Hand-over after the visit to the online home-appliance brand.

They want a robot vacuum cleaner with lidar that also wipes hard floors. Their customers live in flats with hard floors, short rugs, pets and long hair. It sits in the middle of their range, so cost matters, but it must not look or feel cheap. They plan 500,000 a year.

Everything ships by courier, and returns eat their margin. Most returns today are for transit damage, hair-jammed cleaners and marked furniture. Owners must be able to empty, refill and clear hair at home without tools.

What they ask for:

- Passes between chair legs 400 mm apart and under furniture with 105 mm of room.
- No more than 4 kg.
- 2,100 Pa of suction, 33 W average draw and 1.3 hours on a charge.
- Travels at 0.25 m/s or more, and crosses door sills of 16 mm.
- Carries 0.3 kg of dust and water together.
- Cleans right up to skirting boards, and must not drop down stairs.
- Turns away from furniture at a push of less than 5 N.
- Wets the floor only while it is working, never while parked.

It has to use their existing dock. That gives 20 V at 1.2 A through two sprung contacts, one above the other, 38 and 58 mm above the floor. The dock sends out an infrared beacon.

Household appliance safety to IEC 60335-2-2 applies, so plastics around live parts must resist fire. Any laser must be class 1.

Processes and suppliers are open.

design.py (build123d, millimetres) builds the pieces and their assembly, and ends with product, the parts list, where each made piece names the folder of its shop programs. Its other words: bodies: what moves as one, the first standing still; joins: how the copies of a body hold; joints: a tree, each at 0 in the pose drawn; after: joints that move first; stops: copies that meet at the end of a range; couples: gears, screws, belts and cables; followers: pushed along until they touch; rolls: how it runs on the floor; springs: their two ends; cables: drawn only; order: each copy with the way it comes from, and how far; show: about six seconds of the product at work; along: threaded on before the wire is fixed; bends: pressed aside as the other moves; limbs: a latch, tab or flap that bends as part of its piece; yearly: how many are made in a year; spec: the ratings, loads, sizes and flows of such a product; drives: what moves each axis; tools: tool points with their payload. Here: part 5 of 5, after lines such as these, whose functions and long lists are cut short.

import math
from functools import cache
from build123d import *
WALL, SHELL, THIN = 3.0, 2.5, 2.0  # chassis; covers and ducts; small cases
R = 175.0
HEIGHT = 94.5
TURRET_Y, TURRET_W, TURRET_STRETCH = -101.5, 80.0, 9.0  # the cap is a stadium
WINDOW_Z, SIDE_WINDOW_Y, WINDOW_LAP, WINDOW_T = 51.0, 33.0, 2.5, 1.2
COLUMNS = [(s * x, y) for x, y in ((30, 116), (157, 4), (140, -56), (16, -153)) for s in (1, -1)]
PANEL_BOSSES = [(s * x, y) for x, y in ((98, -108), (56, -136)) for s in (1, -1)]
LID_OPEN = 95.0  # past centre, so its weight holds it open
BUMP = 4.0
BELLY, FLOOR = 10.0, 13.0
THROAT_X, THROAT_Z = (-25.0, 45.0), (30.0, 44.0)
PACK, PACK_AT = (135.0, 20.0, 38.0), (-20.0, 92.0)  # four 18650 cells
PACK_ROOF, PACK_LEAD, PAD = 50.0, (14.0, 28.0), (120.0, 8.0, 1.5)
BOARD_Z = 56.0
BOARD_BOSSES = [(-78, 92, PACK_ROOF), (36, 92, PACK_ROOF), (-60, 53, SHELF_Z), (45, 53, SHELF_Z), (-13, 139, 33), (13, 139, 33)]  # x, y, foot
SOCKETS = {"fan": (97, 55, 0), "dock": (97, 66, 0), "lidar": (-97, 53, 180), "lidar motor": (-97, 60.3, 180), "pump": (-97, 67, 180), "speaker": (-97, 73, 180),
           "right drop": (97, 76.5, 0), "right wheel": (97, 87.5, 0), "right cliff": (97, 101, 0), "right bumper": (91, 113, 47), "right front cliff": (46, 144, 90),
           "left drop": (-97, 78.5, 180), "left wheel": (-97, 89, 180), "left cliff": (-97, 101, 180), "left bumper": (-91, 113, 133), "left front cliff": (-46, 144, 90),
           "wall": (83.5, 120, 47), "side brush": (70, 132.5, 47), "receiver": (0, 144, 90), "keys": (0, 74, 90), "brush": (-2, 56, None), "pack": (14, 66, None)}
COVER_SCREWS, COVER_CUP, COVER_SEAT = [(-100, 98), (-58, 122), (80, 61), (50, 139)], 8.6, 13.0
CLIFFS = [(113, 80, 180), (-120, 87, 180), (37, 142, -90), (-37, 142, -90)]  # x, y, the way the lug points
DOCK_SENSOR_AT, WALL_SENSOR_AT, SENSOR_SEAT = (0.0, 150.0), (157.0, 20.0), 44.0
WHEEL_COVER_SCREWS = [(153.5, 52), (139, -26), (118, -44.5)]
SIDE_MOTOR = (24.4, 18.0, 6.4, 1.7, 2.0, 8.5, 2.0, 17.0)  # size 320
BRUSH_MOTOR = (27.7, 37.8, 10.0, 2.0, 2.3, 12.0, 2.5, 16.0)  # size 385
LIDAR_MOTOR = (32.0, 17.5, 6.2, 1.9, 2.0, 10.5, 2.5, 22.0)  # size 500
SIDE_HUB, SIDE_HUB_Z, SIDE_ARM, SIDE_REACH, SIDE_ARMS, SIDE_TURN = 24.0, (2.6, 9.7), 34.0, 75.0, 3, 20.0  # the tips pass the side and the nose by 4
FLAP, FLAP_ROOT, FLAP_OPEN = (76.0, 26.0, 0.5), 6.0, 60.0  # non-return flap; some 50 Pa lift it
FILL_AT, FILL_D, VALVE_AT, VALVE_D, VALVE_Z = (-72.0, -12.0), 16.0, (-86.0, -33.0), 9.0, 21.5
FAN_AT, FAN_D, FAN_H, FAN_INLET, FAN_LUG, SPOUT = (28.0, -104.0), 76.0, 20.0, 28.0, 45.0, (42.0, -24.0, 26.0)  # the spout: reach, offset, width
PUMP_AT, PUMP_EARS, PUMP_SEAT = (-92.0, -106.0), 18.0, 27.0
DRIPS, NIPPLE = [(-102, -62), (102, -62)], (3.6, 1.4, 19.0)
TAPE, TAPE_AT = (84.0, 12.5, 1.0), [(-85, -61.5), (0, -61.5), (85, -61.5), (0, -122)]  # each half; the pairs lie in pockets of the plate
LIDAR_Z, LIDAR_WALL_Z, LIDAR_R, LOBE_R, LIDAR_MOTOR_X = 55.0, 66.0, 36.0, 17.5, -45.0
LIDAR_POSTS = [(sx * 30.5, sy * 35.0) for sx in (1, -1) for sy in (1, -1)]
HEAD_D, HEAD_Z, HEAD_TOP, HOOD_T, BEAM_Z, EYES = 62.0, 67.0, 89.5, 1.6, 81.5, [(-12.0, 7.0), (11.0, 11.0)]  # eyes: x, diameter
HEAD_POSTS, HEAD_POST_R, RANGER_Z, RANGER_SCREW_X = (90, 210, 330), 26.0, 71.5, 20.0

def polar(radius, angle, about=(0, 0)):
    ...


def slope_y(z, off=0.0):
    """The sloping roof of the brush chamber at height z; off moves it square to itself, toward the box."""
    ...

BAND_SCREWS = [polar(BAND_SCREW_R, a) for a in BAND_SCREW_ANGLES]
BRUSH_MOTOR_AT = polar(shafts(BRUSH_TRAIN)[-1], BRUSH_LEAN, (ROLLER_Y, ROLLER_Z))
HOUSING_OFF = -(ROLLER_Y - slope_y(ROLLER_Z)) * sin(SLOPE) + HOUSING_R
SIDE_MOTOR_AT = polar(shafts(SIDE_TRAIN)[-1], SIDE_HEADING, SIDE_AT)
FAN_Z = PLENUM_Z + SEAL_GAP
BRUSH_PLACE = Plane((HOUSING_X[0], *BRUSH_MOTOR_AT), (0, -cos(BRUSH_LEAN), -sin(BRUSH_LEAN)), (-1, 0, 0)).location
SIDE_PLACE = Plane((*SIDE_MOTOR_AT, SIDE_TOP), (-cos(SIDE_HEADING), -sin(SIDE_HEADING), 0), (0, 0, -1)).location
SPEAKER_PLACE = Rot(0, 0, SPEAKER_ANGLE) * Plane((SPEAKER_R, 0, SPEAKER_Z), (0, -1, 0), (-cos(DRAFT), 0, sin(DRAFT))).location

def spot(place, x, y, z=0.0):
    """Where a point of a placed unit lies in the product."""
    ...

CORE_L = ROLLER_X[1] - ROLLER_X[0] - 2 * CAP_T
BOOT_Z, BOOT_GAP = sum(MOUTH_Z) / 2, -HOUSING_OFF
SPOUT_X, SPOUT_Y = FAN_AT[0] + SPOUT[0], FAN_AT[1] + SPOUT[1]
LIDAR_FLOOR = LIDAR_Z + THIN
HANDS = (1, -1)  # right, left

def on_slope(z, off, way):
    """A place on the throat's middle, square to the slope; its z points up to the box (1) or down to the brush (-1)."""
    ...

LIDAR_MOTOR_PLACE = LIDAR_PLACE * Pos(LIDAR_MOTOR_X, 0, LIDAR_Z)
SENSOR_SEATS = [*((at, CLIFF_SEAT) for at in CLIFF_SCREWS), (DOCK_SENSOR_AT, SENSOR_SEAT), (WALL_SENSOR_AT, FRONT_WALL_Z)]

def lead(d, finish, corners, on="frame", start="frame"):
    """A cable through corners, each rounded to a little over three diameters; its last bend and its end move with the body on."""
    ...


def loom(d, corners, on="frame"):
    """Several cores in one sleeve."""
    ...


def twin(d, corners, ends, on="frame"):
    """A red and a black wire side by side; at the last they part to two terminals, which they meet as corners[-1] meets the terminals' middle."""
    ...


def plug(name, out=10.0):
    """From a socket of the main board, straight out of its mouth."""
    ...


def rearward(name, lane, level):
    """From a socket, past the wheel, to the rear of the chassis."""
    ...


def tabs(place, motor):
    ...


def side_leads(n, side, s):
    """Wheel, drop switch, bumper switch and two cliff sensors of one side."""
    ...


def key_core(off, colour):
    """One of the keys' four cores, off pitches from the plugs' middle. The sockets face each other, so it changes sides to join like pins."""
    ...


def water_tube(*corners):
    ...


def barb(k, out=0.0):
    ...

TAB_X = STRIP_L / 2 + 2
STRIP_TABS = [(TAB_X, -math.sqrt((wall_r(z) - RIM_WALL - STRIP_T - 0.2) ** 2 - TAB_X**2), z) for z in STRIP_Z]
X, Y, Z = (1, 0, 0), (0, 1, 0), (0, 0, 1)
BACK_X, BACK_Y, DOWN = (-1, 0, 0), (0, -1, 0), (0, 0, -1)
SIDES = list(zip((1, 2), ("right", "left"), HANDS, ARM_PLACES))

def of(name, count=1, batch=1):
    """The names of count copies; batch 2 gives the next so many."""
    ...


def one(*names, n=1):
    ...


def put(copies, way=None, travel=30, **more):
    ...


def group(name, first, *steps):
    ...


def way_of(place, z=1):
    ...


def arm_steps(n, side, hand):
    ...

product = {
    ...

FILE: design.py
    # Rails: the pack gives 14.4 V (12 to 16.8) through a 5 A fuse and a MOSFET main switch, 2.3 A as a rule. The power key or the dock closes that switch, and the controller
    # holds it; once it lets go, all is off but the charger's leakage. The dock gives 20 V 1.2 A over the two strips to the charger, which feeds the pack ahead of the switch and
    # runs unless the controller stops it, so a flat pack charges. A step-down converter makes 5 V 2 A (mapping module, ranger, lidar motor, pump, amplifier); a regulator makes 3.3 V 0.3 A (controller, sensors).
    # Wheel motors, 1.2 A stalled: one DRV8871 bridge each, limited to 0.94 A, which is 0.6 N m at the wheel; six cores each with the Hall encoder, whose two channels go to timers. No brakes: the bridge shorts the motor.
    # Main brush, 4.3 A stalled, and side brush, 0.5 A: a low-side MOSFET, a shunt and a flywheel diode each, pulsed down to 12 V; two wires each.
    # The main brush has a 10 A plug, and a resettable fuse that holds 1.5 A and opens on a stall whatever its MOSFET does.
    # Fan, 1.5 A: its own driver; four cores (14.4 V, ground, speed in, pulses out). Pump, 0.1 A, and lidar motor, 0.3 A: a MOSFET each on 5 V; two wires each, in three-way plugs, so that no speaker or switch fits their sockets.
    # Ranger, 0.2 A: four cores (5 V, ground, serial both ways) to the base's coil, and on from the head's. Speaker: a class D amplifier; two wires.
    # Cliff and wall sensors: four cores each to analogue inputs. Dock receiver: five cores. Bumper and drop switches: two wires each to inputs. Box magnet: a magnetoresistive switch on the board.
    # Keys: four cores. There is no emergency stop: a key, a dropped wheel, a cliff or the watchdog turns every driver off, and the main switch cuts them all.
    "cables": [
        loom(3, [(*SOCKETS["pack"][:2], BOARD_Z), (*SOCKETS["pack"][:2], PACK_LEAD[1]), (PACK_LEAD[0], PACK_AT[1] - PACK[1] / 2, PACK_LEAD[1])]),
        *(cable for n, side, s, _ in SIDES for cable in side_leads(n, side, s)),
        *twin(1.5, [*plug("brush", 10), (-14, 66, 42), (-24, *BRUSH_MOTOR_AT)], tabs(BRUSH_PLACE, BRUSH_MOTOR), "brush housing"),
        *twin(1, [*plug("side brush", 8), (*plug("side brush", 8)[1][:2], 52), (*polar(8, 47, SIDE_MOTOR_AT), 52)], tabs(SIDE_PLACE, SIDE_MOTOR)),
        loom(2, [*plug("wall"), (128, 96, 62), (WALL_SENSOR_AT[0], 52, 59), (WALL_SENSOR_AT[0], SIDE_WINDOW_Y + 6, 59)]),
        loom(2, plug("receiver", DOCK_SENSOR_AT[1] + 6 - SOCKETS["receiver"][1])),
        # the keys' lead lies in a loop of 180, so that it is plugged in while the top shell is still 70 off its seat
        *(key_core(k - 1.5, colour) for k, colour in enumerate(("black", "white", "yellow", "red"))),
        loom(2.5, [*rearward("fan", 0, 0), (112, -76, 61), (FAN_AT[0] + 29, -76, 57), (FAN_AT[0] + 29, FAN_AT[1], FAN_Z + FAN_H + 5), (FAN_AT[0] + 19, FAN_AT[1], FAN_Z + FAN_H + 5)]),
        *(lead(1.4, colour, [*(Vector(c) + (0, k, k) for c in rearward("dock", 1, 0)), (124, -88, 60 + k), (84, -130, 60 + k), (TAB_X + 10, -150, 60 + k), (TAB_X, -156, tab[2]), tab])
          for k, colour, tab in zip((-0.8, 0.8), ("red rubber", "black rubber"), STRIP_TABS)),
        loom(2, [*rearward("lidar", 0, 1), (-100, -76, 63), (-34, -76, 49.5), (0, TURRET_Y, 49.5), (0, TURRET_Y, LIDAR_FLOOR)]),
        lead(1, "black rubber", [(x, TURRET_Y + y, z) for x, y, z in ((0, 0, HEAD_Z - 0.5), (0, 0, RANGER_Z - 1.6), (10, -21, RANGER_Z - 1.6), (10, -21, BEAM_Z), (10, -9, BEAM_Z))], "lidar", "lidar"),
        *twin(1, [*rearward("lidar motor", 1, 1), (-110, -81, 60), (LIDAR_MOTOR_X, -81, 52), (LIDAR_MOTOR_X, -81, 29), (LIDAR_MOTOR_X, TURRET_Y, 29)], tabs(LIDAR_MOTOR_PLACE, LIDAR_MOTOR)),
        *twin(1, [*rearward("pump", 0, 0), (*PUMP_AT, 61)], [(PUMP_AT[0] + s * 4, PUMP_AT[1] + s * 3, PUMP_SEAT + 29) for s in HANDS]),
        *twin(1, [*rearward("speaker", 1, 0), (-118, -98, 62), spot(SPEAKER_PLACE, 0, 20, 6)], [spot(SPEAKER_PLACE, s * 1.5, 9, 3.1) for s in HANDS]),
        # silicone tube 2 x 4: from the tank's floor to its valve, from the coupling to the pump, and on to both outlets
        lead(4, "clear", [(*VALVE_AT, VALVE_Z + 10), (*VALVE_AT, 45), (VALVE_AT[0] + 27, VALVE_AT[1], 45), (VALVE_AT[0] + 27, VALVE_AT[1], FLOOR + THIN + 0.8)], "box", "box"),
        water_tube((VALVE_AT[0], VALVE_AT[1] - 13, FLOOR + 3.5), (VALVE_AT[0], -60, FLOOR + 3.5), barb(1, 10), barb(1)),
        water_tube(barb(2), barb(2, DRIPS[0][1] - barb(2)[1]), (*DRIPS[0], NIPPLE[2])),
        water_tube(barb(0), barb(0, 9), (-66, -56, 57), (DRIPS[1][0], -56, 57), (*DRIPS[1], 28), (*DRIPS[1], NIPPLE[2])),
    ],
    "order": [
        *(step for n, side, hand, _ in SIDES for step in arm_steps(n, side, hand)),
        *(group(f"{name.lower()} roller", f"{name} roller-1", put(f"{name} pin-1", X, 40)) for name in ("Castor", "Tail")),
        group("castor", "Castor fork-1", put("@castor roller", DOWN)),
        group("side lid", "Side lid-1", put("Side bush-1", DOWN, 12)),
        group("side drive", "Side case-1", put(of("Side gear pin", 2), DOWN), put(one("Side motor", "Side motor shaft"), Z), put(of("Side motor screw", 2), DOWN),
              *(put(gear, DOWN) for gear in ("Motor pinion-3", *one("Side first gear", "Side shaft", "Side second gear"))), put("@side lid", DOWN), put(of("Side lid screw", 3), DOWN)),
        group("side brush", ["Side hub-1", *of("Tuft", SIDE_ARMS)], put("Side brush-1", in_place="poured")),
        group("roller", "Roller core-1", put(of("Roller blade", 2), X, CORE_L + 5), put(of("Bristle strip", 2), X, CORE_L + 5), put("Drive cap-1", BACK_X), put("Idle cap-1", X),
              put("Idle pin-1", X), put(one("Idle bearing inner ring", "Idle bearing outer ring"), X)),
        group("brush drive", "Brush case-1", put("Brush bush-1", X), put("Brush gear pin-1", BACK_X), put(one("Brush motor", "Brush motor shaft"), X), put(of("Brush motor screw", 2), BACK_X),
              *(put(copy, BACK_X) for copy in one("Brush pinion", "Brush shaft", "Brush gear", "Brush lid")), put(of("Brush lid screw", 2), BACK_X)),
        group("guard", "Brush guard-1", put("Floor lip-1", DOWN)),
        group("brush unit", "Brush housing-1", put("Boot-1", way_of(on_slope(BOOT_Z, 0, 1))), put("@roller", DOWN, 50), put("@brush drive", BACK_X, 50),
              put(of("Brush lid screw", 2, 2), BACK_X), put("@guard", DOWN)),
        group("duct", "Fan duct-1", put("Outlet gasket-1", Y), put("Fan gasket-1", Z, 60)),
        group("exhaust", "Exhaust duct-1", put("Exhaust foam-1", X, 70)),
        group("blower", one("Blower", "Impeller"), put("@exhaust", X)),
        group("head", "Lidar rotor-1", put("Head coil-1", DOWN)),
        group("lidar", "Lidar base-1", put(one("Lidar motor", "Lidar motor shaft"), DOWN), put(of("Lidar motor screw", 2), Z), put("Lidar pulley-1", Z),
              put(one("Lidar bearing inner ring", "Lidar bearing outer ring"), Z), put("Base coil-1", Z), put("@head", Z), put("Lidar belt-1", in_place="wound"),  # the belt is stretched over both rims
              put("Ranger-1", Z, 40), put(of("Ranger screw", 2), Z), put("Lidar hood-1", Z), put(of("Hood screw", len(HEAD_POSTS)), Z)),
        group("keys", "Key board-1", *(put(one("Key switch", "Key plunger", n=n), Z) for n in (1, 2))),
        *(group(f"{side} hinge", f"Hinge arm-{n}", put(f"Hinge pin-{n}", X)) for n, side, *_ in SIDES),
        group("lid", "Lid-1", put("@right hinge", DOWN), put("@left hinge", DOWN), put(of("Lid magnet", 2), DOWN)),

        group("top", "Top shell-1", put(of("Charging strip", 2), BACK_Y), put(["Turret cover-1", *of("Deck magnet", 2)], Z), put("@lidar", DOWN, 80), put(of("Lidar screw", len(LIDAR_POSTS)), DOWN, 60),
              put("Button pill-1", DOWN), put("@keys", DOWN), put(of("Key board screw", 2), DOWN), put("@lid", Z, 50), put("Rear panel-1", Z, 40), put(of("Panel screw", len(PANEL_BOSSES)), DOWN, 60)),
        group("bumper", "Bumper-1", put("Front window-1", BACK_Y), put("Side window-1", BACK_X)),
        group("filter", "Filter-1", put("Filter gasket-1", BACK_Y)),
        group("box", "Box-1", put("Tank valve-1", Z, 60), put("Inlet flap-1", path=[[0, -4, 2], [0, 0, 50]]), put("Box top-1", Z), put("Inlet gasket-1", way_of(on_slope(BOOT_Z, 0, -1))), put("@filter", Z, 60), put("Hatch gasket-1", Z),
              put("Hatch-1", Z), put("Handle-1", Z), put("Hatch pin-1", X, 20), put("Hatch pin-2", BACK_X, 20), put(one("Fill plug", "Box magnet", "Cleaning tool"), Z)),
        group("cloth", "Mop cloth-1", *(put(one("Loop tape", "Hook tape", n=k + 1), Z) for k in range(len(TAPE_AT)))),
        group("mop", "Mop plate-1", put("@cloth", DOWN)),
        group("board", "Main board-1", put("Mapping module-1", Z), put("Heat sink-1", Z)),
        group("pack", "Battery pack-1", put("Pack pad-1", Z)),
        put("Chassis-1"),
        put("@castor", DOWN, 40), put("Castor stem-1", Z, 50), put("@tail roller", DOWN), put("@side drive", Z, 70), put(of("Side case screw", 2), Z, 60),
        put([*of("Cliff sensor", len(CLIFFS)), *one("Dock receiver", "Wall sensor", "Speaker", "Tank coupling")], Z, 70), put(of("Sensor screw", len(SENSOR_SEATS)), Z, 60),
        put("Duct gasket-1", Z, 70), put("@duct", Z, 70), put(of("Duct screw", 2), Z, 60), put("@blower", Z, 60), put(of("Blower screw", 2), Z, 60),
        put(one("Pump", "Pump rotor"), Z, 60), put(of("Pump screw", 2), Z, 60),
        *(step for n, side, *_ in SIDES for step in (
            put(f"@{side} arm", Z, 80), put(f"@{side} cover", Z, 60), put(of("Wheel cover screw", len(WHEEL_COVER_SCREWS), n), Z, 60), put(f"Wheel spring-{n}", Z),
            put(one("Bumper switch", "Bumper switch lever", n=n), Z, 50), put(f"Switch screw-{n}", Z, 50))),
        put(one("Right bumper spring", "Left bumper spring"), Z, 50), put(of("Spring screw", 2), Z, 50),
        put("@board", Z), put(of("Board screw", len(BOARD_BOSSES)), Z), put("@box", Z, 70),
        put("@top", Z, 70), put(of("Shell screw", len(COLUMNS)), DOWN, 70),
        put("@bumper", Z, 80), put("Bumper band-1", DOWN), put(of("Band screw", len(BAND_SCREWS)), DOWN),
        put("@brush unit", DOWN, 60), put("@pack", DOWN, 60), put("Bottom cover-1", DOWN), put(of("Cover screw", len(COVER_SCREWS)), DOWN),
        put("@side brush", DOWN), put("@mop", DOWN),
    ],
    "show": [
        {"move": {"lidar": 720, "main brush": 1080, "side brush": 360, "fan": 1440, "pump": 180, "roll": 250}, "seconds": 2, "steady": True},
        {"move": {"lidar": 900, "main brush": 1350, "side brush": 450, "fan": 1800, "roll": 254, "bumper": BUMP}, "seconds": 0.4, "steady": True},
        {"move": {"lidar": 1440, "main brush": 2160, "side brush": 720, "fan": 2880, "pump": 360, "roll": 0, "bumper": 0, "castor": 180}, "seconds": 1.6, "steady": True},
        {"move": {"lid": LID_OPEN}, "seconds": 1},
        {"move": {"box": 60}, "seconds": 0.7},
        {"move": {"box": 0}, "seconds": 0.5},
        {"move": {"lid": 0}, "seconds": 0.8},
    ],
    "spec": {"size": [2 * R, 2 * R, HEIGHT], "grams": 3600, "volts": 14.4, "watts": 33, "run_hours": 1.3,
             "flows": [{"of": "air", "bar": 0.021, "in": [sum(THROAT_X) / 2, slope_y(BOOT_Z, HOUSING_OFF), BOOT_Z], "out": [SPOUT_X + 30, SPOUT_Y, FAN_Z + FAN_H / 2], "open": {"inlet flap": FLAP_OPEN}}]},
}
